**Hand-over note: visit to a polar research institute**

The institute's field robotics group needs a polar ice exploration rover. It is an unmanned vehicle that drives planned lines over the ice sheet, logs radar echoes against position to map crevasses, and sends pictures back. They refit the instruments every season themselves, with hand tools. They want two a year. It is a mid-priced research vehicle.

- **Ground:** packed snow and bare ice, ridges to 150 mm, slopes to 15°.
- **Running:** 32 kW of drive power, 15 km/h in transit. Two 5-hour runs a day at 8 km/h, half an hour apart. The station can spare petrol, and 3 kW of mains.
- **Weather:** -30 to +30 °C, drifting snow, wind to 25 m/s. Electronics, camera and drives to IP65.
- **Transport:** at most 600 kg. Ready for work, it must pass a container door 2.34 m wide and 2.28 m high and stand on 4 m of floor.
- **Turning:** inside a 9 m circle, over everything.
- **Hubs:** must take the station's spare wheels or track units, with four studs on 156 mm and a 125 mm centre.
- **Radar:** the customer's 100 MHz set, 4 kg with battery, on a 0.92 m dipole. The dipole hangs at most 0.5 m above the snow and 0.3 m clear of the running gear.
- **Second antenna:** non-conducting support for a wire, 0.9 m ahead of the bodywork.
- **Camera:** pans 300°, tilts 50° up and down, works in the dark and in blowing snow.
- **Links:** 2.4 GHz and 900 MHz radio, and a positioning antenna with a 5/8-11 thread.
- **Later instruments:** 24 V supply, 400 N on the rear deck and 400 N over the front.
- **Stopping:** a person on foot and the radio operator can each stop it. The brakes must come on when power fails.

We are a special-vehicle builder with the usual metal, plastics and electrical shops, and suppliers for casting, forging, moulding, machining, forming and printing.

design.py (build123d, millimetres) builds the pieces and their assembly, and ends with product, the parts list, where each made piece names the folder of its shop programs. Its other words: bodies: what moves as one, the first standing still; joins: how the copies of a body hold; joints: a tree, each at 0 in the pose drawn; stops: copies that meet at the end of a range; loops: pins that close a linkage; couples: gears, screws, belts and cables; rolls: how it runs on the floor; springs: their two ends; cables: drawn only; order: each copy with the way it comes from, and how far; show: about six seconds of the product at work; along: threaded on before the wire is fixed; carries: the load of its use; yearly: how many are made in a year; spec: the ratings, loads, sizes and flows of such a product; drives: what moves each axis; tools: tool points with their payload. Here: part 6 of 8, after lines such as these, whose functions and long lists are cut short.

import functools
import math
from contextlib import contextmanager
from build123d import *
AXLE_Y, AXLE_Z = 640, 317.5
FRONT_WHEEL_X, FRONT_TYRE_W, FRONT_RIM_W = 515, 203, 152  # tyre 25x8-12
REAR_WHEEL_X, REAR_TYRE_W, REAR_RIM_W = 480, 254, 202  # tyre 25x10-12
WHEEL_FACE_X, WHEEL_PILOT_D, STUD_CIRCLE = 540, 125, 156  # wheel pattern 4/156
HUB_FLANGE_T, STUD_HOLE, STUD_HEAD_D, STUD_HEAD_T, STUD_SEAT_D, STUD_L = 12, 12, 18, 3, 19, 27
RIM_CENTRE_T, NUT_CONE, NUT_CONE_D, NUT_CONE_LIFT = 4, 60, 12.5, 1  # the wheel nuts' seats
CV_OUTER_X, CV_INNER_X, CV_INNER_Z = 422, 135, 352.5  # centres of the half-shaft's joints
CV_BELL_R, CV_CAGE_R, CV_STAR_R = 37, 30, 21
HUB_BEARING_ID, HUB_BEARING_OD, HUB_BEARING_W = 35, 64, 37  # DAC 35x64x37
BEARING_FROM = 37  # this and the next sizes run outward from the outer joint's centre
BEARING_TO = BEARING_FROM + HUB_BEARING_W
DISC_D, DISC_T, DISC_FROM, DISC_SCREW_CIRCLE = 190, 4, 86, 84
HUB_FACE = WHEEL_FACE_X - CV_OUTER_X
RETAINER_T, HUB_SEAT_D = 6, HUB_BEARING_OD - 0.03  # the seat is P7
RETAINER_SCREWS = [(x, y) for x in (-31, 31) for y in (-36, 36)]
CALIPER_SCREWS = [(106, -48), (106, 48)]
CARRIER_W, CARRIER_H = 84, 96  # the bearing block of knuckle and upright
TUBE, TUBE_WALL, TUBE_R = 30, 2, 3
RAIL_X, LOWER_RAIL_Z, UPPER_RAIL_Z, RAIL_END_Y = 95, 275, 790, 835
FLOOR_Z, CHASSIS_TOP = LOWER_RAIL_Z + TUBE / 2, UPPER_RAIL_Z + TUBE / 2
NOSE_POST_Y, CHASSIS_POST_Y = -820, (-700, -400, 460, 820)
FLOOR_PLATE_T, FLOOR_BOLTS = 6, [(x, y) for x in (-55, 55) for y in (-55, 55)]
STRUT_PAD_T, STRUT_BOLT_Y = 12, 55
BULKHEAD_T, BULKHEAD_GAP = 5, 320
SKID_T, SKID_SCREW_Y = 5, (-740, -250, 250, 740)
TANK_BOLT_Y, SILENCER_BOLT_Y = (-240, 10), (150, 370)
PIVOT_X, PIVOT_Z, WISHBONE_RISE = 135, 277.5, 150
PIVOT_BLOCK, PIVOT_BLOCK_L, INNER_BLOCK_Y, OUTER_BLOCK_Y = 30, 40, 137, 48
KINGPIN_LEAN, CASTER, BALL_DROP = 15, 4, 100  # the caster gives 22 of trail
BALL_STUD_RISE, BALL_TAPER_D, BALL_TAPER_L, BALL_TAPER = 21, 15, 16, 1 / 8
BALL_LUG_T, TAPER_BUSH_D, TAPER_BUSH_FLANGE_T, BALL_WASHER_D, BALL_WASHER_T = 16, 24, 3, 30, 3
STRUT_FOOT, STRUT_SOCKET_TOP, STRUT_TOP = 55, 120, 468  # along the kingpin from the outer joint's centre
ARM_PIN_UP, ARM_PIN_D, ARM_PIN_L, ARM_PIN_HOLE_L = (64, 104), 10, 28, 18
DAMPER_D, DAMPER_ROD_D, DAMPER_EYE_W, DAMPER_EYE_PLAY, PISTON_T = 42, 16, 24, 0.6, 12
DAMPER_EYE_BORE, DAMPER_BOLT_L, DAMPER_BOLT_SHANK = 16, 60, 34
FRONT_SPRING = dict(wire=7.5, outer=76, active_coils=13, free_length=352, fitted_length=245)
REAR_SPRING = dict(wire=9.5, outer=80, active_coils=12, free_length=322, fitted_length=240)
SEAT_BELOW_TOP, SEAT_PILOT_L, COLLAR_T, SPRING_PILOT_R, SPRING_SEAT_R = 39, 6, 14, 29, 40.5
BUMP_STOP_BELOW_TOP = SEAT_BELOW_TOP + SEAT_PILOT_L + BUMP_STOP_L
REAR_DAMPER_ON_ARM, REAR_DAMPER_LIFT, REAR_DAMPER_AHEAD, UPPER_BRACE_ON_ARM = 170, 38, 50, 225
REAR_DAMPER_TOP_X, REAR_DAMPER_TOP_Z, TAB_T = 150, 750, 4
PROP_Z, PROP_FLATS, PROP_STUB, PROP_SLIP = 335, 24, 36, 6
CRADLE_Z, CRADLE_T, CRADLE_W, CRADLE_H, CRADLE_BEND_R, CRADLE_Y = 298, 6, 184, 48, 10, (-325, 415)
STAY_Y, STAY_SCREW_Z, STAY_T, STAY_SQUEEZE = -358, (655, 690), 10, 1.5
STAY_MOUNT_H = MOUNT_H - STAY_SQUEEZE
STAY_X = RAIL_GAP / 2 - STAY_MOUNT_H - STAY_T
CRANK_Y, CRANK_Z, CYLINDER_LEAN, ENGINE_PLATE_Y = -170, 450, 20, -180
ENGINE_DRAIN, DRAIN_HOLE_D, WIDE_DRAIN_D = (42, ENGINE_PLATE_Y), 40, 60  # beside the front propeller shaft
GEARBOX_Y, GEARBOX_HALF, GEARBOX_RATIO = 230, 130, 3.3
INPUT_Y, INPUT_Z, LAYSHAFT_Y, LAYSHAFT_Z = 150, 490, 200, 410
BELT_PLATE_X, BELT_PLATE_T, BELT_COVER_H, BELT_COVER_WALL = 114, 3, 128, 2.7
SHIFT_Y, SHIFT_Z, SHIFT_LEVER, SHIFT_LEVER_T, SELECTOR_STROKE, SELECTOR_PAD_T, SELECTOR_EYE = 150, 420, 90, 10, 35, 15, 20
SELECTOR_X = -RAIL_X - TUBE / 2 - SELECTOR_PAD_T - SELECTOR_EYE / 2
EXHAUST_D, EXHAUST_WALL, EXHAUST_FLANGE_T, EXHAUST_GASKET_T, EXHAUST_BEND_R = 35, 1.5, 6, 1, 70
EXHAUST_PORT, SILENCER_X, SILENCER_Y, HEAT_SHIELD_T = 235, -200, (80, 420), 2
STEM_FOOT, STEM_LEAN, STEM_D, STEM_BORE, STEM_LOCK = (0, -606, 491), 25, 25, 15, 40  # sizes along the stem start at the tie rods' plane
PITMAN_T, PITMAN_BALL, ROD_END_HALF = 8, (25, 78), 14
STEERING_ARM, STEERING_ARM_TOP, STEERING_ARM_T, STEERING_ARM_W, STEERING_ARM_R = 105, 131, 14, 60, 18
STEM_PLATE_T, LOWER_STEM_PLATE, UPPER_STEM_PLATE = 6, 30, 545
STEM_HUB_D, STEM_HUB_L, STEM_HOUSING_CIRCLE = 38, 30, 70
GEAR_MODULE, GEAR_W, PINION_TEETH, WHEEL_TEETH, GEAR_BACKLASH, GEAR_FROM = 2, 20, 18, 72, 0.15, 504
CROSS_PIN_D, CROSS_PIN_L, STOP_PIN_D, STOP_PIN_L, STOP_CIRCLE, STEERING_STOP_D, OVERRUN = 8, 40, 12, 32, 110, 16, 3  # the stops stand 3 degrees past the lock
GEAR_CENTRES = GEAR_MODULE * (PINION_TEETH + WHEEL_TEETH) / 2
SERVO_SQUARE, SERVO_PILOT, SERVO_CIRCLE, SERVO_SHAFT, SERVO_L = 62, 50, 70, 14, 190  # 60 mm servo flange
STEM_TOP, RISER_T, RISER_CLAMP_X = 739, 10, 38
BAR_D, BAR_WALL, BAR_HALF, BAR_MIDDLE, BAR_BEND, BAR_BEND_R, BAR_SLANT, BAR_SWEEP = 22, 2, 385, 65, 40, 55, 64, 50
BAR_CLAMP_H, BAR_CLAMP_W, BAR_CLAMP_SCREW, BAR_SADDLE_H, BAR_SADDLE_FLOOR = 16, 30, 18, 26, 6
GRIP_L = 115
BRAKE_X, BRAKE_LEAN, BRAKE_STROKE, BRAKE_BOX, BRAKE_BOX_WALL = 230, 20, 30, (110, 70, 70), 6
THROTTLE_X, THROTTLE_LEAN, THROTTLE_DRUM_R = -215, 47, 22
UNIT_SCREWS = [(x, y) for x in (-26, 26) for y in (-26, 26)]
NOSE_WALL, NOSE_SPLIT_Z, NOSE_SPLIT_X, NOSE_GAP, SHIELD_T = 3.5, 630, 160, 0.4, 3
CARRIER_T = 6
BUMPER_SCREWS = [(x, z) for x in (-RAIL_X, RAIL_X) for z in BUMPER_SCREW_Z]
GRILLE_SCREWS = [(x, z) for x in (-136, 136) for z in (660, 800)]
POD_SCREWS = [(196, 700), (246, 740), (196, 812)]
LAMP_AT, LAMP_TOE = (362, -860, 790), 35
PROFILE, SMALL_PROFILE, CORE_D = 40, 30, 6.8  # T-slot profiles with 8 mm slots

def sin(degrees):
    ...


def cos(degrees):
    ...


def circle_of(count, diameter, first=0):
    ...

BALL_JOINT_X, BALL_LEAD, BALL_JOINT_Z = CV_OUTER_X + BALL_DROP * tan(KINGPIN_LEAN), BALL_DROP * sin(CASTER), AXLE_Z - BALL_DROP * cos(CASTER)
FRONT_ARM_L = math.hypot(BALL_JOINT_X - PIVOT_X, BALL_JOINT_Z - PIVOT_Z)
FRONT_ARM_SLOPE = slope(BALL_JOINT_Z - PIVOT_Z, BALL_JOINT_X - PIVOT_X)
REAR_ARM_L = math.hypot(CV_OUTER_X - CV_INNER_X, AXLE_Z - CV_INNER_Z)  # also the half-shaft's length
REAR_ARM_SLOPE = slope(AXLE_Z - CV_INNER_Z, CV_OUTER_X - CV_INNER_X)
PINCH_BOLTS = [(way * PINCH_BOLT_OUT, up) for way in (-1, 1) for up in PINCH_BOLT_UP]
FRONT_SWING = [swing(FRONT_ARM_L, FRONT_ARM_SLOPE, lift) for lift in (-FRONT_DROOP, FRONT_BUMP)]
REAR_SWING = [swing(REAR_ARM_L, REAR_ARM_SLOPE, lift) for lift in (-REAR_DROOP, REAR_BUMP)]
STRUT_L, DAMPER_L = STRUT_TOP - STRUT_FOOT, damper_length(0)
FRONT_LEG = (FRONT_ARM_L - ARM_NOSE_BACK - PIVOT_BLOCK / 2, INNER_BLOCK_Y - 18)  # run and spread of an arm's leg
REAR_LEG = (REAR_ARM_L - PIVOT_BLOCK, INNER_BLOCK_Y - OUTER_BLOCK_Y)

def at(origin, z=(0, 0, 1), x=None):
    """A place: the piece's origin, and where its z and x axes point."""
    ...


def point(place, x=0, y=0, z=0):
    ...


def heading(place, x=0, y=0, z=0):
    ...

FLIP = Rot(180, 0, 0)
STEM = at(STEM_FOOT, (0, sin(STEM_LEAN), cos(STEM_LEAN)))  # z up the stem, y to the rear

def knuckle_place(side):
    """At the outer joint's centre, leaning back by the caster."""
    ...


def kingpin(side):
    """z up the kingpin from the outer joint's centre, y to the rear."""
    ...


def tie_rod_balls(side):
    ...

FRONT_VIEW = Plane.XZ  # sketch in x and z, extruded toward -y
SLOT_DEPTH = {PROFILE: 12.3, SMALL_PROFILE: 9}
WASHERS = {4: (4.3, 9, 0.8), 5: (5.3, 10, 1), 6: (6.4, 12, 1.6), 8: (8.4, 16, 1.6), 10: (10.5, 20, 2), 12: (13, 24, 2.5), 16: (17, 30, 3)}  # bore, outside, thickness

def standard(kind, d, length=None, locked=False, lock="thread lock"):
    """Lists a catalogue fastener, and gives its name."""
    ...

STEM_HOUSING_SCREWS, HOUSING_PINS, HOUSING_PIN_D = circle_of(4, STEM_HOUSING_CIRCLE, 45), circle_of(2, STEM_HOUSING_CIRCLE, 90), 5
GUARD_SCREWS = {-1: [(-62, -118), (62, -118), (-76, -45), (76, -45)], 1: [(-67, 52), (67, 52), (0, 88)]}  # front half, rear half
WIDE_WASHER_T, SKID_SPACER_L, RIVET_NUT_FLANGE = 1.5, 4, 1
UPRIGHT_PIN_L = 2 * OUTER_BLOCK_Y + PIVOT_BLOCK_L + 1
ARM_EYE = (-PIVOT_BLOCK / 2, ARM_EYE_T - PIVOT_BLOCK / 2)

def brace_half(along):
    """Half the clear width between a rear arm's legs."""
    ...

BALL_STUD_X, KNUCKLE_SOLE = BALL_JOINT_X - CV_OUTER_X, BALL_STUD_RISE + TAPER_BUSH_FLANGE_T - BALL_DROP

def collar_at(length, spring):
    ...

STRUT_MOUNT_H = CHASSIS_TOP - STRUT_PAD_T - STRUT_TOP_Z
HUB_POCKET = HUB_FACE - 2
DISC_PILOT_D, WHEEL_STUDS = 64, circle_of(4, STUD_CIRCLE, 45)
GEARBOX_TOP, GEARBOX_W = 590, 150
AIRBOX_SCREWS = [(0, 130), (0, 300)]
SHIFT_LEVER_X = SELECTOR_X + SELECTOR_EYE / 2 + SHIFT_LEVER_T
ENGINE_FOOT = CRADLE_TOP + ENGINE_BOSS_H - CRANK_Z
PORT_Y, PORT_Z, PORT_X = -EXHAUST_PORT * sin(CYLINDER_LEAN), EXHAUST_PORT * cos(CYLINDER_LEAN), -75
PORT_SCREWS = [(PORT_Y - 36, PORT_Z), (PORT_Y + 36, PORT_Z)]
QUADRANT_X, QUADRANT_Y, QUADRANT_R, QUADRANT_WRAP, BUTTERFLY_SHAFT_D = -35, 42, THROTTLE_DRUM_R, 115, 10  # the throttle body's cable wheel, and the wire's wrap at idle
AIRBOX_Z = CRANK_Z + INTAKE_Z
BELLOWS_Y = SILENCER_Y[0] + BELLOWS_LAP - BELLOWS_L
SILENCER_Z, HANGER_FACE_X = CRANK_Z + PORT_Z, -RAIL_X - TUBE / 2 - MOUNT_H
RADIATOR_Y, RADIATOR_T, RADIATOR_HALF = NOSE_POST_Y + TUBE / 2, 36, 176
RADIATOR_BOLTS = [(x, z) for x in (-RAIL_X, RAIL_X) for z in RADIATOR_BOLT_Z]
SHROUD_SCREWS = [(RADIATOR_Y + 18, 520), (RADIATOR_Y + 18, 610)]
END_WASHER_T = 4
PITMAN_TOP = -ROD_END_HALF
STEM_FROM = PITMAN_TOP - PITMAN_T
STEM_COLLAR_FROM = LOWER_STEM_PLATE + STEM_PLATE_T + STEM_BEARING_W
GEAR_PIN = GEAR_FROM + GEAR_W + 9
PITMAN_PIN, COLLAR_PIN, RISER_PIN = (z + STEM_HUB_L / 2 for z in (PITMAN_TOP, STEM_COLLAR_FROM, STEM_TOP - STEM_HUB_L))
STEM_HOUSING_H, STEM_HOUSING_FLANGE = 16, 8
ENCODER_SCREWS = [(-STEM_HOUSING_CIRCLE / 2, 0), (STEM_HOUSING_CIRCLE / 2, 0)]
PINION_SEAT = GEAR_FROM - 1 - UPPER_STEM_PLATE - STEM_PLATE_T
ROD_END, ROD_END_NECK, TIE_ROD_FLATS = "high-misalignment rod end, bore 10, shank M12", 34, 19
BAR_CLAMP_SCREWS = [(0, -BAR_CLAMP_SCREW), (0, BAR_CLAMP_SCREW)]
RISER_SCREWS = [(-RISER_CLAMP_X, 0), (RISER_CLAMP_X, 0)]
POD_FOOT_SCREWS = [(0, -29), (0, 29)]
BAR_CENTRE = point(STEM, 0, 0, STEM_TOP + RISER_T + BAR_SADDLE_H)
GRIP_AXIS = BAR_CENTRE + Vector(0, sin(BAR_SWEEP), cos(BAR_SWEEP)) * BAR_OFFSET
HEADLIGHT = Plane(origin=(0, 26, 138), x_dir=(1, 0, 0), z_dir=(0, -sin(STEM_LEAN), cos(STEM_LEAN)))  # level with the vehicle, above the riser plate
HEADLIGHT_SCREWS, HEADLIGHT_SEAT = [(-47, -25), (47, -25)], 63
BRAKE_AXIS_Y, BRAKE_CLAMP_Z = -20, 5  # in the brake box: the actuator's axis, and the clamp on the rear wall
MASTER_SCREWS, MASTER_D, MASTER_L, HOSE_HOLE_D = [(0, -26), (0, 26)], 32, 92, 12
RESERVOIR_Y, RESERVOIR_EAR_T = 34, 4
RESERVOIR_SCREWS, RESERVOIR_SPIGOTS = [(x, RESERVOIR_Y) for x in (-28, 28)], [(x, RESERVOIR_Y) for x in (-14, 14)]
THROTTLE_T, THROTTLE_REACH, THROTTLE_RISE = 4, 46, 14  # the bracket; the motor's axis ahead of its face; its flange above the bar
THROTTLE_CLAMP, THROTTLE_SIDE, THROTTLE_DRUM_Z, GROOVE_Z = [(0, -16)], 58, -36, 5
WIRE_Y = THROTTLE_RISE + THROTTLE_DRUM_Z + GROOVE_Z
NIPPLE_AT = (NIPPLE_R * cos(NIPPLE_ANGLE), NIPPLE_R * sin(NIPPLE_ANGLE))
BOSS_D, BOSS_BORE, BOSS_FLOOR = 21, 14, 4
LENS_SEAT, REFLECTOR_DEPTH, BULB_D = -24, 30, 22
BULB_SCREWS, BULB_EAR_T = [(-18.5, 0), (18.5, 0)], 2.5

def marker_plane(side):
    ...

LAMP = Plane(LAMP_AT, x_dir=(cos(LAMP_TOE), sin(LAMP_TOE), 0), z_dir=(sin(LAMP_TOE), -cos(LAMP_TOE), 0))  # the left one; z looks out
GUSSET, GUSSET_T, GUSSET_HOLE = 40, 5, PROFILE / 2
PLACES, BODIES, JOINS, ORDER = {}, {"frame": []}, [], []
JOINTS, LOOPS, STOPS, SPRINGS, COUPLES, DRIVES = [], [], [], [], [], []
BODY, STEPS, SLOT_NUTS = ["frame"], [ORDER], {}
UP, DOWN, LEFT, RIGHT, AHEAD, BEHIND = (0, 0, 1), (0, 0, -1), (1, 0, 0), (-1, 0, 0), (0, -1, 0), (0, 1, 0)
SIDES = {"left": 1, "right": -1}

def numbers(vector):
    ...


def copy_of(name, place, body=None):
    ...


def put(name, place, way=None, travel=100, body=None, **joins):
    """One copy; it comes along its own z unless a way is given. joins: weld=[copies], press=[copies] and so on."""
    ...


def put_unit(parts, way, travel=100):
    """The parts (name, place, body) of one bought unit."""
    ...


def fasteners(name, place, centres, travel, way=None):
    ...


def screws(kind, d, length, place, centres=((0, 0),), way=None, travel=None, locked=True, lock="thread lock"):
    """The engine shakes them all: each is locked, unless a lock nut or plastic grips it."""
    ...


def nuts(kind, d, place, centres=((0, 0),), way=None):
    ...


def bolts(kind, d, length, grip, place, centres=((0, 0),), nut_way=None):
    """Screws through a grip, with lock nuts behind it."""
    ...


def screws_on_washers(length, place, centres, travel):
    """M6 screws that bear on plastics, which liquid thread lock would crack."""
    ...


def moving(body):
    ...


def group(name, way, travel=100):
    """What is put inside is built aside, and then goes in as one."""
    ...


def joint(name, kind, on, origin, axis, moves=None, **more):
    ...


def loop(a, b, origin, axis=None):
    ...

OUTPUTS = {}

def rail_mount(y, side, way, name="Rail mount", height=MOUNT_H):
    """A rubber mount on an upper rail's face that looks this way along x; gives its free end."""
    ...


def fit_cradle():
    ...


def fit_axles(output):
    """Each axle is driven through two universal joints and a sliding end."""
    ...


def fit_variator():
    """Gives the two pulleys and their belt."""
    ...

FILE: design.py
def fit_drive_line():
    fit_cradle()
    _, gearbox_in, layshaft, gearbox_out, _ = put_unit([("Gearbox", Pos(), "frame"), ("Gearbox input", at((0, INPUT_Y, INPUT_Z), LEFT), "gearbox input"), ("Gearbox layshaft", at((0, LAYSHAFT_Y, LAYSHAFT_Z), LEFT), "layshaft"),
                                                        ("Gearbox output", at((0, GEARBOX_Y, PROP_Z), BEHIND, UP), "propeller shaft"), ("Shift shaft", at((0, SHIFT_Y, SHIFT_Z), RIGHT), "shift lever")], [(0, 0, 50), (400, 0, 0)])
    screws("Hex bolt", 10, 25, Pos(0, GEARBOX_Y, CRADLE_Z) * FLIP, FLOOR_BOLTS)
    joint("propeller shaft", "hinge", "frame", (0, GEARBOX_Y, PROP_Z), BEHIND)
    joint("layshaft", "hinge", "frame", (20, LAYSHAFT_Y, LAYSHAFT_Z), LEFT)
    joint("gearbox input", "hinge", "frame", (BELT_PLATE_X - 20, INPUT_Y, INPUT_Z), LEFT)
    fit_axles(gearbox_out)
    *engine, _ = put_unit([("Engine", Pos(0, CRANK_Y, CRANK_Z), "frame"), ("Crankshaft", at((0, CRANK_Y, CRANK_Z), LEFT), "crankshaft"),
                           ("Throttle quadrant", at((QUADRANT_X, CRANK_Y + QUADRANT_Y, AIRBOX_Z), LEFT), "butterfly")], RIGHT, 500)
    screws("Hex bolt", 10, 80, Pos(0, ENGINE_PLATE_Y, CRADLE_Z) * FLIP, FLOOR_BOLTS)
    for side in SIDES.values():  # the second stay's bolts draw it flat on its lug, and so squeeze both mounts
        stay, mount = at((side * STAY_X, STAY_Y, 0), (side, 0, 0), (0, side, 0)), rail_mount(STAY_Y, side, -side, "Stay mount", STAY_MOUNT_H)
        put("Head stay", stay, [(0, 0, 75), (-side * 50, 0, 0), (0, 100, 45), (0, 200, 100)])
        screws("Hex bolt", 8, 25, stay * Pos(0, 0, STAY_T), [(0, z) for z in STAY_SCREW_Z])
        screws("Hex bolt", 8, 20, mount * Pos(0, 0, STAY_T), way=[(-side * 25, 0, 0), (0, 150, 0), (0, 0, 300)])
    joint("crankshaft", "hinge", "frame", (BELT_PLATE_X - 20, CRANK_Y, CRANK_Z), LEFT)
    pulleys, belt = fit_variator()
    COUPLES.append({"follows": "layshaft", "drive": "propeller shaft", "ratio": -GEARBOX_RATIO, "between": [layshaft, gearbox_out], "unit": True})
    COUPLES.append({"follows": "gearbox input", "drive": "layshaft", "ratio": -1, "between": [gearbox_in, layshaft], "unit": True})
    COUPLES.append({"follows": "crankshaft", "drive": "gearbox input", "between": pulleys, "belt": belt})
    # 47 N m x 3 x 3.3 x 3.7, less a tenth in losses, shared with the front axle; the brake is the four discs and the gearbox's park pawl
    DRIVES.append({"joint": "rear axle", "by": engine, "rated": 1400, "peak": 1550, "speed": 1000, "brake": True})


def fit_selector():
    pin, base = Vector(SELECTOR_X, SHIFT_Y, SHIFT_Z + SHIFT_LEVER), Vector(SELECTOR_X, CHASSIS_POST_Y[2], SHIFT_Z + SHIFT_LEVER)
    with moving("shift lever"):
        put("Shift lever", at((SHIFT_LEVER_X, SHIFT_Y, SHIFT_Z), RIGHT, AHEAD))
        face = at((SHIFT_LEVER_X - SHIFT_LEVER_T, SHIFT_Y, SHIFT_Z), RIGHT)
        put("End washer", face, travel=20)
        screws("Hex bolt", 6, 16, face * Pos(0, 0, END_WASHER_T))
    case, rod = put_unit([("Selector actuator", at(base, AHEAD), "selector case"), ("Selector rod", at(base, AHEAD), "selector")], RIGHT)
    put("Shoulder screw", at(base + Vector(SELECTOR_EYE / 2, 0, 0), RIGHT), travel=40)
    put("Shoulder screw", at(pin + Vector(SELECTOR_EYE / 2, 0, 0), RIGHT), travel=40, body="shift lever")
    joint("shift lever", "hinge", "frame", (-90, SHIFT_Y, SHIFT_Z), LEFT)
    joint("selector case", "hinge", "frame", base, LEFT)
    joint("selector", "slide", "selector case", base + Vector(0, -200, 0), AHEAD, range=[-SELECTOR_STROKE, SELECTOR_STROKE])
    loop("selector", "shift lever", pin, LEFT)
    STOPS.extend({"joint": "selector", "at": end, "between": [rod, case]} for end in (-SELECTOR_STROKE, SELECTOR_STROKE))
    DRIVES.append({"joint": "selector", "by": [case, rod], "rated": 300, "peak": 450, "speed": 20, "brake": True})  # it has no brake: its lead screw locks itself


def fit_hub(corner, side, y, carrier, carrier_copy):
    """Bearing, hub, disc, caliper and half-shaft of one corner."""
    end, wheel, (output, driver) = corner.split()[1], f"{corner} wheel", OUTPUTS[corner]
    axle = at((side * CV_OUTER_X, y, AXLE_Z), (side, 0, 0), (0, math.copysign(1, y), 0))
    out, leaning = heading(axle, z=1), axle * Rot(0, 0, -side * CASTER * (end == "front"))
    outer, inner = put_unit([("Hub bearing outer ring", axle * Pos(0, 0, BEARING_FROM), carrier), ("Hub bearing inner ring", axle * Pos(0, 0, BEARING_FROM), wheel)], out, 50)
    JOINS.append([outer, carrier_copy, "press"])
    with moving(carrier):
        put("Bearing retainer", leaning * Pos(0, 0, BEARING_TO))
        screws("Countersunk screw", 6, 20, leaning * Pos(0, 0, BEARING_TO + RETAINER_T), RETAINER_SCREWS)
    with moving(wheel):
        with group(f"{corner} hub", out):
            hub = put("Hub", axle, press=[inner])
            JOINS.extend([stud, hub, "press"] for stud in fasteners("Wheel stud", axle * Pos(0, 0, HUB_FACE - HUB_FLANGE_T + STUD_HEAD_T), WHEEL_STUDS, 100, -out))
            put("Brake disc", axle * Pos(0, 0, DISC_FROM), -out)
            screws("Button screw", 8, 16, axle * Pos(0, 0, DISC_FROM) * FLIP, circle_of(4, DISC_SCREW_CIRCLE, 45))
    with moving(carrier):
        put("Brake caliper", leaning, heading(leaning, x=1))
        screws("Hex bolt", 8, 16, leaning * Pos(0, 0, BEARING_TO) * FLIP, CALIPER_SCREWS)
    inboard = Vector(side * CV_INNER_X, y, CV_INNER_Z)
    along = (axle.position - inboard).normalized()
    across = along.cross(Vector(BEHIND))
    cages, sleeve, bar = [f"{corner} inner cage", f"{corner} outer cage"], f"{corner} half-shaft", f"{corner} plunge"
    shaft = put_unit([("Inner joint", at(inboard, -out), driver), ("Joint cage", at(inboard, -along), cages[0]), ("Half shaft sleeve", at(inboard, along), sleeve),
                      ("Half shaft bar", at(axle.position, -along), bar), ("Joint cage", at(axle.position, along), cages[1]), ("Outer joint", axle, wheel)], -out, 200)
    JOINS.append([shaft[0], output, "press"])
    with moving(wheel):
        nuts("Washer", 16, axle * Pos(0, 0, HUB_POCKET))
        nut = nuts("Lock nut", 16, axle * Pos(0, 0, HUB_POCKET + 3))
        put("Hub cap", axle * Pos(0, 0, HUB_POCKET), travel=40, press=nut)
    joint(wheel, "hinge", carrier, point(axle, z=BEARING_FROM + HUB_BEARING_W / 2), LEFT)
    joint(cages[0], "hinge", driver, inboard, BEHIND)
    joint(sleeve, "hinge", cages[0], inboard, across)
    joint(bar, "slide", sleeve, inboard + along * 140, along)
    joint(cages[1], "hinge", bar, axle.position, across)
    for y in (0,) if end == "front" else (-CV_CAGE_R, CV_CAGE_R):  # the cage drives the bell through its cross axis
        loop(cages[1], wheel, axle.position + Vector(0, y, 0), BEHIND)


def arm_place(side, y, z, angle):
    """x out along the arm, y along its pivot."""
    return at((side * PIVOT_X, y, z), (-side * sin(angle), 0, cos(angle)), (side * cos(angle), 0, sin(angle)))


def weld_arm(arm, leg, run, spread, nose=0):
    """Two legs from the inner pivot blocks to the nose piece of the left (1) or right (-1) side, or to two outer blocks. Gives the legs, and the blocks with the way that their bushes face."""
    legs, blocks = [], []
    for way in (-1, 1):
        if not nose or way < 0:
            outer = put("Arm nose", arm * Pos(FRONT_ARM_L, -nose * BALL_LEAD, 0)) if nose else put("Pivot block", arm * Pos(REAR_ARM_L, way * OUTER_BLOCK_Y, 0) * Rot(way * 90, 0, 0), heading(arm, z=1), 50)
        if not nose:
            blocks.append((outer, PLACES["Pivot block"][-1]))
        legs.append(put(leg, arm * at((PIVOT_BLOCK / 2, way * INNER_BLOCK_Y, 0), (run, -way * spread, 0), (spread, way * run, 0)), heading(arm, z=1), 50, weld=[outer]))
        blocks.append((put("Pivot block", arm * Pos(0, way * INNER_BLOCK_Y, 0) * Rot(-way * 90, 0, 0), heading(arm, x=-1), 50, weld=legs[-1:]), PLACES["Pivot block"][-1]))
    return legs, blocks


def bush_arm(arm, blocks):
    for copy, place in blocks:
        put("Pivot bush", place, travel=45, press=[copy])
    put("Pivot shaft", arm * Rot(90, 0, 0), travel=BULKHEAD_GAP + 20, body="frame")


def pivot_bolts(side, y, z):
    for way in (-1, 1):
        screws("Hex bolt", 10, 25, at((side * PIVOT_X, y + way * (BULKHEAD_GAP / 2 + BULKHEAD_T), z), (0, way, 0)))


def wind_on_spring(name, sizes, damper, length, lower, upper):
    seat = collar_at(length, sizes) + COLLAR_T
    spring = put(name, damper * Pos(0, 0, seat), heading(damper, z=-1), length, lower)
    put("Spring collar", damper * Pos(0, 0, seat - COLLAR_T), heading(damper, z=-1), seat + 40, lower)
    with moving(lower):
        screws("Set screw", 6, 16, damper * at((DAMPER_D / 2 + 16, 0, seat - COLLAR_T / 2), LEFT))
    SPRINGS.append({"copy": spring, "from": [lower, numbers(point(damper, z=seat))], "to": [upper, numbers(point(damper, z=seat + sizes["fitted_length"]))]})


def fit_front_corner(name, side):
    corner = f"{name} front"
    arm_body, knuckle, rod = f"{corner} arm", f"{name} knuckle", f"{name} strut"
    arm, pin = arm_place(side, -AXLE_Y, PIVOT_Z, FRONT_ARM_SLOPE), kingpin(side)
    tip = arm * Pos(FRONT_ARM_L, -side * BALL_LEAD, 0)
    lower_ball, top_ball, strut = tip.position, point(pin, z=STRUT_TOP), pin * Pos(0, 0, STRUT_FOOT)
    stud = knuckle_place(side) * Pos(side * BALL_STUD_X, 0, -BALL_DROP)
    with group(f"{corner} corner", (side, 0, 0), 400):
        with moving(knuckle):
            carrier = put("Knuckle", knuckle_place(side) * Rot(0, 0, 90 - 90 * side))
            put("Taper bush", stud * Pos(0, 0, BALL_STUD_RISE), heading(stud, z=-1), 30, press=[carrier])
            lug, notch = stud * Pos(0, 0, BALL_STUD_RISE + TAPER_BUSH_FLANGE_T + BALL_LUG_T), [(-side * 60, 0, 0)]
            put("Ball stud washer", lug, notch)
            nuts("Lock nut", 12, lug * Pos(0, 0, BALL_WASHER_T), way=notch)  # laid into the notch; it then draws the stud up into its taper
        with moving(arm_body), group(arm_body, heading(stud, z=-1), 120):
            bush_arm(arm, weld_arm(arm, "Front arm leg", *FRONT_LEG, side)[1])
            housing, _ = put_unit([("Ball joint housing", tip, None), ("Ball joint stud", stud, knuckle)], heading(tip, z=-1), 80)
            JOINS.append([housing, f"Arm nose-{len(PLACES['Arm nose'])}", "press"])
            put("Circlip", tip * Pos(0, 0, ARM_EYE[1]), [heading(tip, z=1) * 8, heading(stud, z=1) * 60], snap=[housing])
        fit_hub(corner, side, -AXLE_Y, knuckle, carrier)
        with group(f"{name} strut", heading(pin, z=1)):
            body, piston, *_ = put_unit([("Strut body", strut, knuckle), ("Strut rod", strut, rod), ("Strut bump stop", strut * Pos(0, 0, STRUT_L - BUMP_STOP_BELOW_TOP), rod),
                                         ("Strut mount", Pos(top_ball), "frame")], UP)
            wind_on_spring("Front spring", FRONT_SPRING, strut, STRUT_L, knuckle, rod)
        JOINS.append([carrier, body, "clamp"])
        with moving(knuckle):
            seat = pin * at((0, CARRIER_W / 2, 0), BEHIND, RIGHT)
            lever = put("Steering arm", seat)
            for up in ARM_PIN_UP:
                put("Arm pin", seat * Pos(0, up, STEERING_ARM_T - ARM_PIN_L), travel=ARM_PIN_L + 5, press=[lever, carrier])
            bolts("Cap screw", 8, 110, CARRIER_W + STEERING_ARM_T, seat * Pos(0, 0, STEERING_ARM_T), PINCH_BOLTS)
    pivot_bolts(side, -AXLE_Y, PIVOT_Z)
    flange, ears = Pos(top_ball) * Pos(0, 0, STRUT_MOUNT_H - 8) * FLIP, [(0, -STRUT_BOLT_Y), (0, STRUT_BOLT_Y)]
    nuts("Washer", 10, flange, ears)
    screws("Hex bolt", 10, 20, flange * Pos(0, 0, WASHERS[10][2]), ears)
    joint(arm_body, "hinge", "frame", arm.position, (0, -side, 0), range=FRONT_SWING, holds_by="load")
    joint(knuckle, "ball", arm_body, lower_ball, heading(pin, z=1))
    joint(rod, "slide", knuckle, point(strut, z=200), heading(pin, z=1))
    loop(rod, "frame", top_ball)
    STOPS.extend({"joint": arm_body, "at": end, "between": [piston, body]} for end in FRONT_SWING)


def damper_bolt(eye, grip):
    """Its plain shank lies in both tabs and the sleeve."""
    front, rear = (at(eye + Vector(0, way * grip / 2, 0), (0, way, 0)) for way in (-1, 1))
    for tab in (front, rear):
        nuts("Washer", 10, tab)
    put("Damper bolt", front * Pos(0, 0, WASHERS[10][2]), travel=DAMPER_BOLT_L + 5)
    nuts("Lock nut", 10, rear * Pos(0, 0, WASHERS[10][2]))


def fit_rear_corner(name, side):
    corner = f"{name} rear"
    lower, upper, upright, tube, rod = f"{corner} arm", f"{name} upper arm", f"{name} upright", f"{name} damper", f"{name} damper rod"
    arms = {lower: arm_place(side, AXLE_Y, PIVOT_Z, REAR_ARM_SLOPE), upper: arm_place(side, AXLE_Y, PIVOT_Z + WISHBONE_RISE, REAR_ARM_SLOPE)}
    foot = point(arms[lower], REAR_DAMPER_ON_ARM, -side * REAR_DAMPER_AHEAD, REAR_DAMPER_LIFT)
    top = Vector(side * REAR_DAMPER_TOP_X, foot.Y, REAR_DAMPER_TOP_Z)
    damper, grip = at(foot, top - foot, tuple(Vector(BEHIND).cross(top - foot))), DAMPER_EYE_W + DAMPER_EYE_PLAY + 2 * TAB_T
    with group(f"{corner} corner", (side, 0, 0), 400):
        carrier = put("Upright", at((side * CV_OUTER_X, AXLE_Y, AXLE_Z), UP, (side, 0, 0)), body=upright)
        fit_hub(corner, side, AXLE_Y, upright, carrier)
        for body, arm in arms.items():
            with moving(body), group(body, heading(arm, z=-1 if body == lower else 1), 120):
                legs, blocks = weld_arm(arm, "Rear arm leg", *REAR_LEG)
                piece, along = ("Lower arm brace", REAR_DAMPER_ON_ARM) if body == lower else ("Upper arm brace", UPPER_BRACE_ON_ARM)
                brace = put(piece, arm * at((along, -brace_half(along), 0), BEHIND), heading(arm, z=1), 50, weld=legs)
                for y in (-grip / 2 + TAB_T, grip / 2) if body == lower else ():  # welded while bolted to a gauge block, as are the hangers
                    put("Damper lug", arm * at((REAR_DAMPER_ON_ARM, y - side * REAR_DAMPER_AHEAD, REAR_DAMPER_LIFT), AHEAD), heading(arm, z=1), 50, weld=[brace])
                bush_arm(arm, blocks)
            put("Upright pin", at(point(arm, REAR_ARM_L), BEHIND), travel=UPRIGHT_PIN_L + 10, body=upright, press=[carrier])
            with moving(upright):
                for way in (-1, 1):
                    end = at(point(arm, REAR_ARM_L) + Vector(0, way * UPRIGHT_PIN_L / 2, 0), (0, way, 0))
                    nuts("Washer", 10, end)
                    screws("Hex bolt", 10, 20, end * Pos(0, 0, 2))
        with group(f"{name} damper", heading(damper, z=1), 300):
            body, piston, _ = put_unit([("Damper body", damper, tube), ("Damper rod", damper, rod), ("Damper bump stop", damper * Pos(0, 0, DAMPER_L - BUMP_STOP_BELOW_TOP), rod)], UP)
            wind_on_spring("Rear spring", REAR_SPRING, damper, DAMPER_L, tube, rod)
            for eye, holder in ((foot, lower), (top, "frame")):
                put("Damper sleeve", at(eye, AHEAD), travel=60, body=holder)
        with moving(lower):
            damper_bolt(foot, grip)
    for arm in arms.values():
        pivot_bolts(side, AXLE_Y, arm.position.Z)
    damper_bolt(top, grip)
    joint(lower, "hinge", "frame", arms[lower].position, (0, -side, 0), range=REAR_SWING, holds_by="load")
    joint(upright, "hinge", lower, point(arms[lower], REAR_ARM_L), BEHIND)
    joint(upper, "hinge", "frame", arms[upper].position, (0, -side, 0))
    loop(upper, upright, point(arms[upper], REAR_ARM_L), BEHIND)
    joint(tube, "hinge", lower, foot, BEHIND)
    joint(rod, "slide", tube, point(damper, z=250), heading(damper, z=1))
    loop(rod, "frame", top, BEHIND)
    STOPS.extend({"joint": lower, "at": end, "between": [piston, body]} for end in REAR_SWING)


def cross_pin(z, hub, way=LEFT):
    put("Cross pin", STEM * at(Vector(way) * (-CROSS_PIN_L / 2) + Vector(0, 0, z), way, UP), travel=CROSS_PIN_L + 5, press=[hub, "Steering stem-1"])


def stem_bearing(seat, plate):
    """A housing with its bearing and pins; gives the inner ring."""
    down, housing = heading(seat, z=-1), put("Stem bearing housing", seat)
    outer, inner = put_unit([("Stem bearing outer ring", seat, "frame"), ("Stem bearing inner ring", seat, "steering")], down, 20)
    JOINS.append([outer, housing, "press"])
    for x, y in HOUSING_PINS:
        put("Housing pin", seat * Pos(x, y, -STEM_PLATE_T), down, 20, press=[housing, plate])
    return inner

def fit_stem():
    """The stem is pressed into its upper bearing on the bench, and into the lower one in the bare chassis. Each time a tube anvil backs the inner ring, so no force passes the balls."""
    up = heading(STEM, z=1)
    lower, upper = (STEM * Pos(0, 0, height + STEM_PLATE_T) for height in (LOWER_STEM_PLATE, UPPER_STEM_PLATE))
    lift = [up * 25, heading(STEM, y=1) * 110, (600, 0, 0)]
    with group("lower stem bearing", lift):
        lower_ring = stem_bearing(lower, "Lower stem plate-1")
    screws("Cap screw", 6, 14, lower * Pos(0, 0, STEM_HOUSING_FLANGE), STEM_HOUSING_SCREWS, lift)
    servo = STEM * Pos(0, -GEAR_CENTRES, UPPER_STEM_PLATE + STEM_PLATE_T)
    shaft = servo * Rot(0, 0, 90 + 180 / PINION_TEETH)
    motor, spindle = put_unit([("Steering servo", servo, "frame"), ("Steering servo shaft", shaft, "steering servo")], up)
    screws("Button screw", 5, 16, servo * Pos(0, 0, -STEM_PLATE_T) * FLIP, circle_of(4, SERVO_CIRCLE, 45))
    with moving("steering servo"):
        pinion = put("Steering pinion", shaft * Pos(0, 0, PINION_SEAT), -up, 40)
        put("End washer", shaft * Pos(0, 0, PINION_SEAT) * FLIP, travel=20)
        screws("Button screw", 6, 16, shaft * Pos(0, 0, PINION_SEAT - END_WASHER_T) * FLIP)
    with moving("steering"):
        with group("steering gear", [-up * 30, heading(STEM, y=1) * 300]):
            gear = put("Steering gear", STEM * Pos(0, 0, GEAR_FROM))
            put("Stop pin", STEM * Pos(STOP_CIRCLE / 2, 0, GEAR_FROM), travel=40, press=[gear])
        collar = put("Stem collar", STEM * Pos(0, 0, STEM_COLLAR_FROM), [up * 10, (600, 0, 0)])
    with group("steering stem", up, 800):
        upper_ring = stem_bearing(upper, "Upper stem plate-1")
        put("Steering stem", STEM, -up, 200, "steering", press=[upper_ring, lower_ring])  # a push fit, j6; the collar and the gear's hub locate it
    screws("Cap screw", 6, 14, upper * Pos(0, 0, STEM_HOUSING_FLANGE), STEM_HOUSING_SCREWS)
    with moving("steering"):
        cross_pin(COLLAR_PIN, collar)
        cross_pin(GEAR_PIN, gear, BEHIND)
    joint("steering", "hinge", "frame", point(STEM, z=UPPER_STEM_PLATE + 12), up, range=[-STEM_LOCK, STEM_LOCK])
    joint("steering servo", "hinge", "frame", point(servo, z=10), up)
    COUPLES.append({"follows": "steering servo", "drive": "steering", "ratio": -WHEEL_TEETH / PINION_TEETH, "between": [pinion, gear]})
    DRIVES.append({"joint": "steering", "by": [motor, spindle], "rated": 100, "peak": 200, "speed": 60})  # 55 N m x 4, less losses; the driver's current limit keeps it there


def finish_steering():
    up, stem = heading(STEM, z=1), "Steering stem-1"
    with moving("steering"):
        with group("pitman arm", [-up * (STEM_HUB_L + PITMAN_T + 2), (600, 0, 0)]):
            plate = put("Pitman plate", STEM * Pos(0, 0, STEM_FROM))
            pitman = put("Stem hub", STEM * Pos(0, 0, PITMAN_TOP), weld=[plate])
        cross_pin(PITMAN_PIN, pitman)
    put("Front gear guard", STEM * Pos(0, 0, UPPER_STEM_PLATE), [-up * 60, heading(STEM, y=-1) * 110, (600, 0, 0)])
    put("Rear gear guard", STEM * Pos(0, 0, UPPER_STEM_PLATE), [-up * 5, heading(STEM, y=1) * 300])
    for x, y in GUARD_SCREWS[-1] + GUARD_SCREWS[1]:
        screws("Button screw", 4, 10, STEM * Pos(x, y, UPPER_STEM_PLATE - 4) * FLIP, way=[-up * 15, (math.copysign(500, x), 0, 0)])
    seat = STEM * Pos(0, 0, UPPER_STEM_PLATE + STEM_PLATE_T + STEM_HOUSING_FLANGE)
    _, hub = put_unit([("Stem encoder", seat, "frame"), ("Stem encoder hub", seat, "steering")], up, 220)
    JOINS.append([hub, stem, "clamp"])
    screws("Button screw", 4, 20, seat * Pos(0, 0, 13), ENCODER_SCREWS)


def fit_tie_rods():
    up = heading(STEM, z=1)
    for name, side in SIDES.items():
        inner, outer = tie_rod_balls(side)
        along, body, pin = (outer - inner).normalized(), f"{name} tie rod", heading(kingpin(side), z=1)
        with moving(body), group(body, [(0, 0, 8), (0, 50, 0), (side * 600, 0, 0)]):
            put("Tie rod", at(inner + along * ROD_END_NECK, along))
            for ball_at, way, bolt, holder in ((inner, along, up, "steering"), (outer, -along, pin, f"{name} knuckle")):
                eye = at(ball_at, bolt - way * bolt.dot(way), tuple(way))
                put(standard("Thin nut", 12), at(ball_at + way * ROD_END_NECK, -way), travel=20)
                put_unit([("Rod end", eye, body), ("Rod end ball", at(ball_at, bolt), holder)], -way, 50)
        for ball_at, bolt, holder, plate, length in ((inner, up, "steering", PITMAN_T, 50), (outer, pin, f"{name} knuckle", STEERING_ARM_T, 55)):
            with moving(holder):
                bolts("Cap screw", 10, length, 2 * ROD_END_HALF + plate, at(ball_at + bolt * ROD_END_HALF, bolt), nut_way=[bolt * -20, (0, 80, 0), (side * 700, 0, 0)])
        joint(body, "ball", "steering", inner, along)
        loop(body, f"{name} knuckle", outer)


def bar_saddle(place, wall=None):
    """z points from the saddle to its cap; a thin wall has a nut behind it."""
    saddle, floor = put("Bar saddle", place, travel=30), place * Pos(0, 0, BAR_SADDLE_FLOOR - BAR_SADDLE_H)
    screws("Cap screw", 8, 25 if wall else 16, floor, travel=50, locked=not wall)
    if wall:
        nuts("Lock nut", 8, floor * Pos(0, 0, -BAR_SADDLE_FLOOR - wall) * FLIP, way=[heading(place, z=-1) * 18, heading(place, x=-1) * 120])
    return saddle


def bar_clamp(place, bar):
    put("Bar clamp", place * FLIP, heading(place, z=1), 30, clamp=[bar])
    screws("Cap screw", 6, 30, place * Pos(0, 0, BAR_CLAMP_H), BAR_CLAMP_SCREWS)


def fit_handlebar():
    up, riser = heading(STEM, z=1), STEM * Pos(0, 0, STEM_TOP)
    with moving("steering"):
        with group("riser", up, 50):
            plate = put("Riser plate", riser)
            hub = put("Stem hub", riser * FLIP, weld=[plate])
        cross_pin(RISER_PIN, hub)
        seats = [riser * Pos(x, y, RISER_T + BAR_SADDLE_H) for x, y in RISER_SCREWS]
        bar = put("Handlebar", at(BAR_CENTRE, (0, -cos(BAR_SWEEP), sin(BAR_SWEEP))), up, 50, clamp=[bar_saddle(seat) for seat in seats])
        for seat in seats:
            bar_clamp(seat, bar)
        for side in SIDES.values():
            put("Grip", at(GRIP_AXIS + Vector(side * BAR_HALF, 0, 0), (side, 0, 0)), travel=GRIP_L + 10, glue=[bar])
        foot = riser * Pos(0, 0, RISER_T)
        with group("headlight pod", up):
            put("Headlight pod", foot)
            put("Headlight", foot * HEADLIGHT.location, AHEAD, 60)
            screws("Tapping screw", 4.2, 16, foot * HEADLIGHT.location * FRONT_VIEW.offset(HEADLIGHT_SEAT).location, HEADLIGHT_SCREWS, travel=40)
        screws("Tapping screw", 4.8, 25, riser * FLIP, POD_FOOT_SCREWS)

        deep, high, _ = BRAKE_BOX
        clamp = Pos(GRIP_AXIS + Vector(BRAKE_X, 0, 0)) * Rot(BRAKE_LEAN, 0, 0)
        box = clamp * Pos(0, -BAR_SADDLE_H - deep / 2, -BRAKE_CLAMP_Z)
        top, bottom, axis = box * Pos(0, BRAKE_AXIS_Y, high / 2), box * Pos(0, BRAKE_AXIS_Y, -high / 2), heading(box, z=1)
        with group("brake unit", heading(box, y=-1), 40):
            shell = put("Brake box", box)
            JOINS.extend([ring, shell, "snap"] for ring in fasteners("Hose grommet", box * Pos(0, 0, -high / 2) * FLIP, [(x, -y) for x, y in RESERVOIR_SPIGOTS], 20))
            case, rod = put_unit([("Brake actuator", top, "steering"), ("Brake rod", top, "brake")], axis, 40)
            screws("Cap screw", 5, 14, top * Pos(0, 0, 8), UNIT_SCREWS, travel=280)
            put_unit([("Master cylinder", bottom, "steering"), ("Master piston", bottom, "brake")], -axis, 90)
            screws("Cap screw", 6, 14, bottom * Pos(0, 0, -7) * FLIP, [(y, x) for x, y in MASTER_SCREWS])
            JOINS.append([bar_saddle(clamp * Rot(-90, 0, 0), BRAKE_BOX_WALL), bar, "clamp"])
            put("Brake reservoir", box * Pos(0, 0, high / 2), travel=30)
            screws("Button screw", 5, 10, box * Pos(0, 0, high / 2 + RESERVOIR_EAR_T), RESERVOIR_SCREWS, travel=50, lock="nylon patch")
        bar_clamp(clamp * Rot(-90, 0, 0), bar)
        joint("brake", "slide", "steering", point(top, z=20), -axis, range=[0, BRAKE_STROKE])
        STOPS.extend({"joint": "brake", "at": end, "between": [rod, case]} for end in (0, BRAKE_STROKE))
        DRIVES.append({"joint": "brake", "by": [case, rod], "rated": 700, "peak": 1200, "speed": 120})

        clamp = at(GRIP_AXIS + Vector(THROTTLE_X, 0, 0), BEHIND)
        web = at(point(clamp, z=-BAR_SADDLE_H), AHEAD, (cos(THROTTLE_LEAN), 0, -sin(THROTTLE_LEAN))) * Pos(0, -THROTTLE_CLAMP[0][1], 0)
        face = web * at((0, THROTTLE_RISE, THROTTLE_REACH), BEHIND)
        axis = heading(face, z=1)
        with group("throttle unit", AHEAD, 40):
            put("Throttle bracket", web)
            JOINS.append([bar_saddle(clamp, THROTTLE_T), bar, "clamp"])
            case, shaft = put_unit([("Throttle motor", face, "steering"), ("Throttle shaft", face, "throttle")], axis, 50)
            screws("Cap screw", 5, 20, face * Pos(0, 0, 8), UNIT_SCREWS, travel=340, locked=False)
            nuts("Lock nut", 5, face * Pos(0, 0, -THROTTLE_T) * FLIP, UNIT_SCREWS)
            with moving("throttle"):
                drum = face * Pos(0, 0, THROTTLE_DRUM_Z)
                put("Throttle drum", drum, -axis, 40)
                screws("Set screw", 5, 8, drum * at((12, 0, 17), LEFT))
                put("Cable nipple", drum * Pos(*NIPPLE_AT), -axis, 15)
            stop = web * at((THROTTLE_SIDE + 2 * THROTTLE_T, WIRE_Y, THROTTLE_REACH + THROTTLE_DRUM_R), LEFT)
            with group("cable adjuster", heading(stop, z=1), 20):
                put("Cable adjuster", stop)
                nuts("Thin nut", 6, stop * Pos(0, 0, 3) * FLIP)
            nuts("Thin nut", 6, stop * Pos(0, 0, -THROTTLE_T) * FLIP)
        bar_clamp(clamp, bar)
        joint("throttle", "hinge", "steering", point(face, z=10), -axis, range=[0, 80])  # winds in 31 mm of wire against the throttle body's spring
        joint("butterfly", "hinge", "frame", (0, CRANK_Y + QUADRANT_Y, AIRBOX_Z), LEFT)
        COUPLES.append({"follows": "butterfly", "drive": "throttle", "ratio": THROTTLE_DRUM_R / QUADRANT_R, "cable": True})
        DRIVES.append({"joint": "throttle", "by": [case, shaft], "rated": 4, "peak": 8, "speed": 270})


def fit_engine_bay():
    put("Airbox", Pos(), UP, 260)
    screws("Hex bolt", 6, 16, Pos(0, 0, GEARBOX_TOP + 4), AIRBOX_SCREWS)
    port = at((PORT_X - EXHAUST_GASKET_T, CRANK_Y + PORT_Y, SILENCER_Z), RIGHT)
    put("Exhaust gasket", port * Pos(0, 0, -EXHAUST_GASKET_T))
    hangers = [rail_mount(y, -1, -1) for y in SILENCER_BOLT_Y]
    with group("exhaust", RIGHT, 200):
        pipe = put("Exhaust pipe", Pos(port.position + Vector(-1, 0, 0)))
        put("Exhaust flange", port, LEFT, 30, weld=[pipe])
        bellows = put("Exhaust bellows", at((SILENCER_X, BELLOWS_Y, SILENCER_Z), BEHIND), travel=50, weld=[pipe])
        put("Silencer", Pos(), BEHIND, 50, weld=[bellows])
    screws("Hex bolt", 8, 20, port * Pos(0, 0, EXHAUST_FLANGE_T), [(y - PORT_Y, 0) for y, _ in PORT_SCREWS], [(-50, 0, 0), (0, 0, 400)])
    for mount in hangers:
        screws("Hex bolt", 8, 12, mount * Pos(0, 0, 4))
    put("Fuel tank", Pos(), [(0, 0, 10), (0, 150, 0), (0, 0, 300)])
    put("Heat shield", at((-RAIL_X, sum(TANK_BOLT_Y) / 2, CHASSIS_TOP - TUBE), DOWN), RIGHT, 300)
    for side in SIDES.values():
        screws("Hex bolt", 8, 40, Pos(side * RAIL_X, 0, CHASSIS_TOP - TUBE - HEAT_SHIELD_T * (side < 0)) * FLIP, [(0, -y) for y in TANK_BOLT_Y], [(0, 0, -45), (side * 500, 0, 0)])


def fit_skid_plate():
    belly = Pos(0, 0, LOWER_RAIL_Z - TUBE / 2) * FLIP
    rows = [[(side * RAIL_X, y) for y in SKID_SCREW_Y] for side in SIDES.values()]
    for k, centres in enumerate(rows, 1):
        JOINS.extend([nut, f"Lower rail-{k}", "crimp"] for nut in fasteners("Rivet nut", belly, centres, 20))
    put("Skid plate", Pos(0, 0, belly.position.Z - SKID_T), DOWN)
    for centres in rows:
        fasteners("Skid spacer", belly * Pos(0, 0, RIVET_NUT_FLANGE), centres, 20)
        fasteners("Wide washer", belly * Pos(0, 0, SKID_T), centres, 20)
        screws("Button screw", 5, 16, belly * Pos(0, 0, SKID_T + WIDE_WASHER_T), centres)
    put("Drain plug", Pos(*ENGINE_DRAIN, CRANK_Z + ENGINE_FOOT) * FLIP, travel=130)  # through skid plate and cradle, as at an oil change


def mount_wheels():
    for end, y, x in (("front", -AXLE_Y, FRONT_WHEEL_X), ("rear", AXLE_Y, REAR_WHEEL_X)):
        for name, side in SIDES.items():
            centre = at((side * x, y, AXLE_Z), (side, 0, 0))
            with moving(f"{name} {end} wheel"):
                put_unit([(f"{end.capitalize()} rim", centre, None), (f"{end.capitalize()} tyre", centre, None)], (side, 0, 0), 300)
                fasteners("Wheel nut", centre * Pos(0, 0, WHEEL_FACE_X - x + NUT_CONE_LIFT), WHEEL_STUDS, 80)


def fit_nose():
    put("Radiator", Pos(), LEFT, 400)
    carrier = at((0, -RAIL_END_Y, 0), AHEAD)
    put("Nose carrier", carrier)
    face = carrier * Pos(0, 0, CARRIER_T)
    screws("Hex bolt", 8, 50, face, RADIATOR_BOLTS)
    for side in SIDES.values():
        put("Splash shield", at((side * RADIATOR_HALF + min(side, 0) * SHIELD_T, 0, 0), LEFT), [(side * 5, 0, 0), (0, 0, 40), (0, 260, 0), (side * 500, 0, 0)])
        screws_on_washers(12, at((side * (RADIATOR_HALF + SHIELD_T), 0, 0), (side, 0, 0)), [(y, side * z) for y, z in SHROUD_SCREWS], 500)
    wells = face * Pos(0, 0, BOSS_FLOOR)
    bumper = put("Bumper", Pos(), AHEAD, 250)
    screws_on_washers(12, wells, BUMPER_SCREWS, 200)
    for name, side in SIDES.items():
        put("Side reflector", marker_plane(side).location * Pos(0, 0, -2), travel=20, glue=[bumper])
        out = Vector(side * LAMP.z_dir.X, LAMP.z_dir.Y, 0)
        lamp = at((side * LAMP_AT[0], *LAMP_AT[1:]), out, (cos(LAMP_TOE), side * sin(LAMP_TOE), 0))
        with group(f"{name} lamp pod", AHEAD, 300):
            shell = put(f"{name.capitalize()} lamp pod", Pos())
            reflector = put(f"{name.capitalize()} reflector", lamp, glue=[shell])
            put(f"{name.capitalize()} lens", lamp, glue=[reflector])
            seat = lamp * Pos(0, 0, LENS_SEAT - REFLECTOR_DEPTH - 8)
            put("Headlamp bulb", seat, -out, 45)
            screws("Tapping screw", 2.9, 9.5, seat * Pos(0, 0, -BULB_EAR_T) * FLIP, BULB_SCREWS, travel=20)
        screws_on_washers(12, wells, [(side * x, z) for x, z in POD_SCREWS], 200)
    put("Grille", Pos(), AHEAD, 250)  # it laps over both pods
    screws_on_washers(12, wells, GRILLE_SCREWS, 200)


def rail(name, start, along, way, counterbores=None, size=PROFILE, travel=100):
    """A profile, with the T-nuts that later screws ask for slid in from its end beforehand."""
    place = at(start, along, counterbores)
    with group(f"{name.lower()} {len(PLACES.get(name, ())) + 1}", way, travel):
        copy = put(name, place)
        SLOT_NUTS[copy] = dict(steps=STEPS[-1], place=place, size=size, body=BODY[-1])
    return copy


def slot_screw(kind, d, grip, profile, on_face, normal, way=None):
    """A screw through a grip into a T-nut; on_face lies on the profile's face, over the slot."""
    slot = SLOT_NUTS[profile]
    along = heading(slot["place"], z=1)
    seat = at(on_face, normal, tuple(along.cross(Vector(normal))))
    nut = copy_of("Small " * (slot["size"] == SMALL_PROFILE) + f"T-nut M{d}", seat, slot["body"])
    if len(slot["steps"]) == 1:
        slot["steps"].append({"put": [], "from": numbers(-along), "travel": 0})
    feed = slot["steps"][1]
    feed["put"].append(nut)
    feed["travel"] = max(feed["travel"], round((seat.position - slot["place"].position).dot(along)) + 30)
    length = max(l for l in (8, 10, 12, 14, 16, 18, 20, 25, 28, 30, 35, 40, 45, 50, 60, 70) if l - grip <= SLOT_DEPTH[slot["size"]] - 0.5)
    screws(kind, d, length, seat * Pos(0, 0, grip), way=way)


def lap_screw(size, profile, on_face, normal):
    """Through a profile of that size which lies across this one."""
    slot_screw(*(("Button screw", 8, size) if size == PROFILE else ("Cap screw", 6, size - SLOT_DEPTH[size])), profile, on_face, normal)


def butt_screw(on_end, normal):
    """Through the counterbore of a profile into the tapped core of the one that ends on it."""
    screws("Cap screw", 8, 50, at(Vector(on_end) + Vector(normal) * (PROFILE - SLOT_DEPTH[PROFILE]), normal))


def gusset(corner, first, along_first, second, along_second):
    """A gusset in the corner between two profiles; its legs run along them."""
    place = at(corner, along_second, along_first)
    put("Gusset", place, Vector(along_first) + Vector(along_second), 40)
    for profile, along, normal in ((first, along_first, along_second), (second, along_second, along_first)):
        slot_screw("Button screw", 8, GUSSET_T, profile, Vector(corner) + Vector(along) * GUSSET_HOLE, normal, [Vector(normal) * 18, Vector(along) * 30])


RAILS = {}
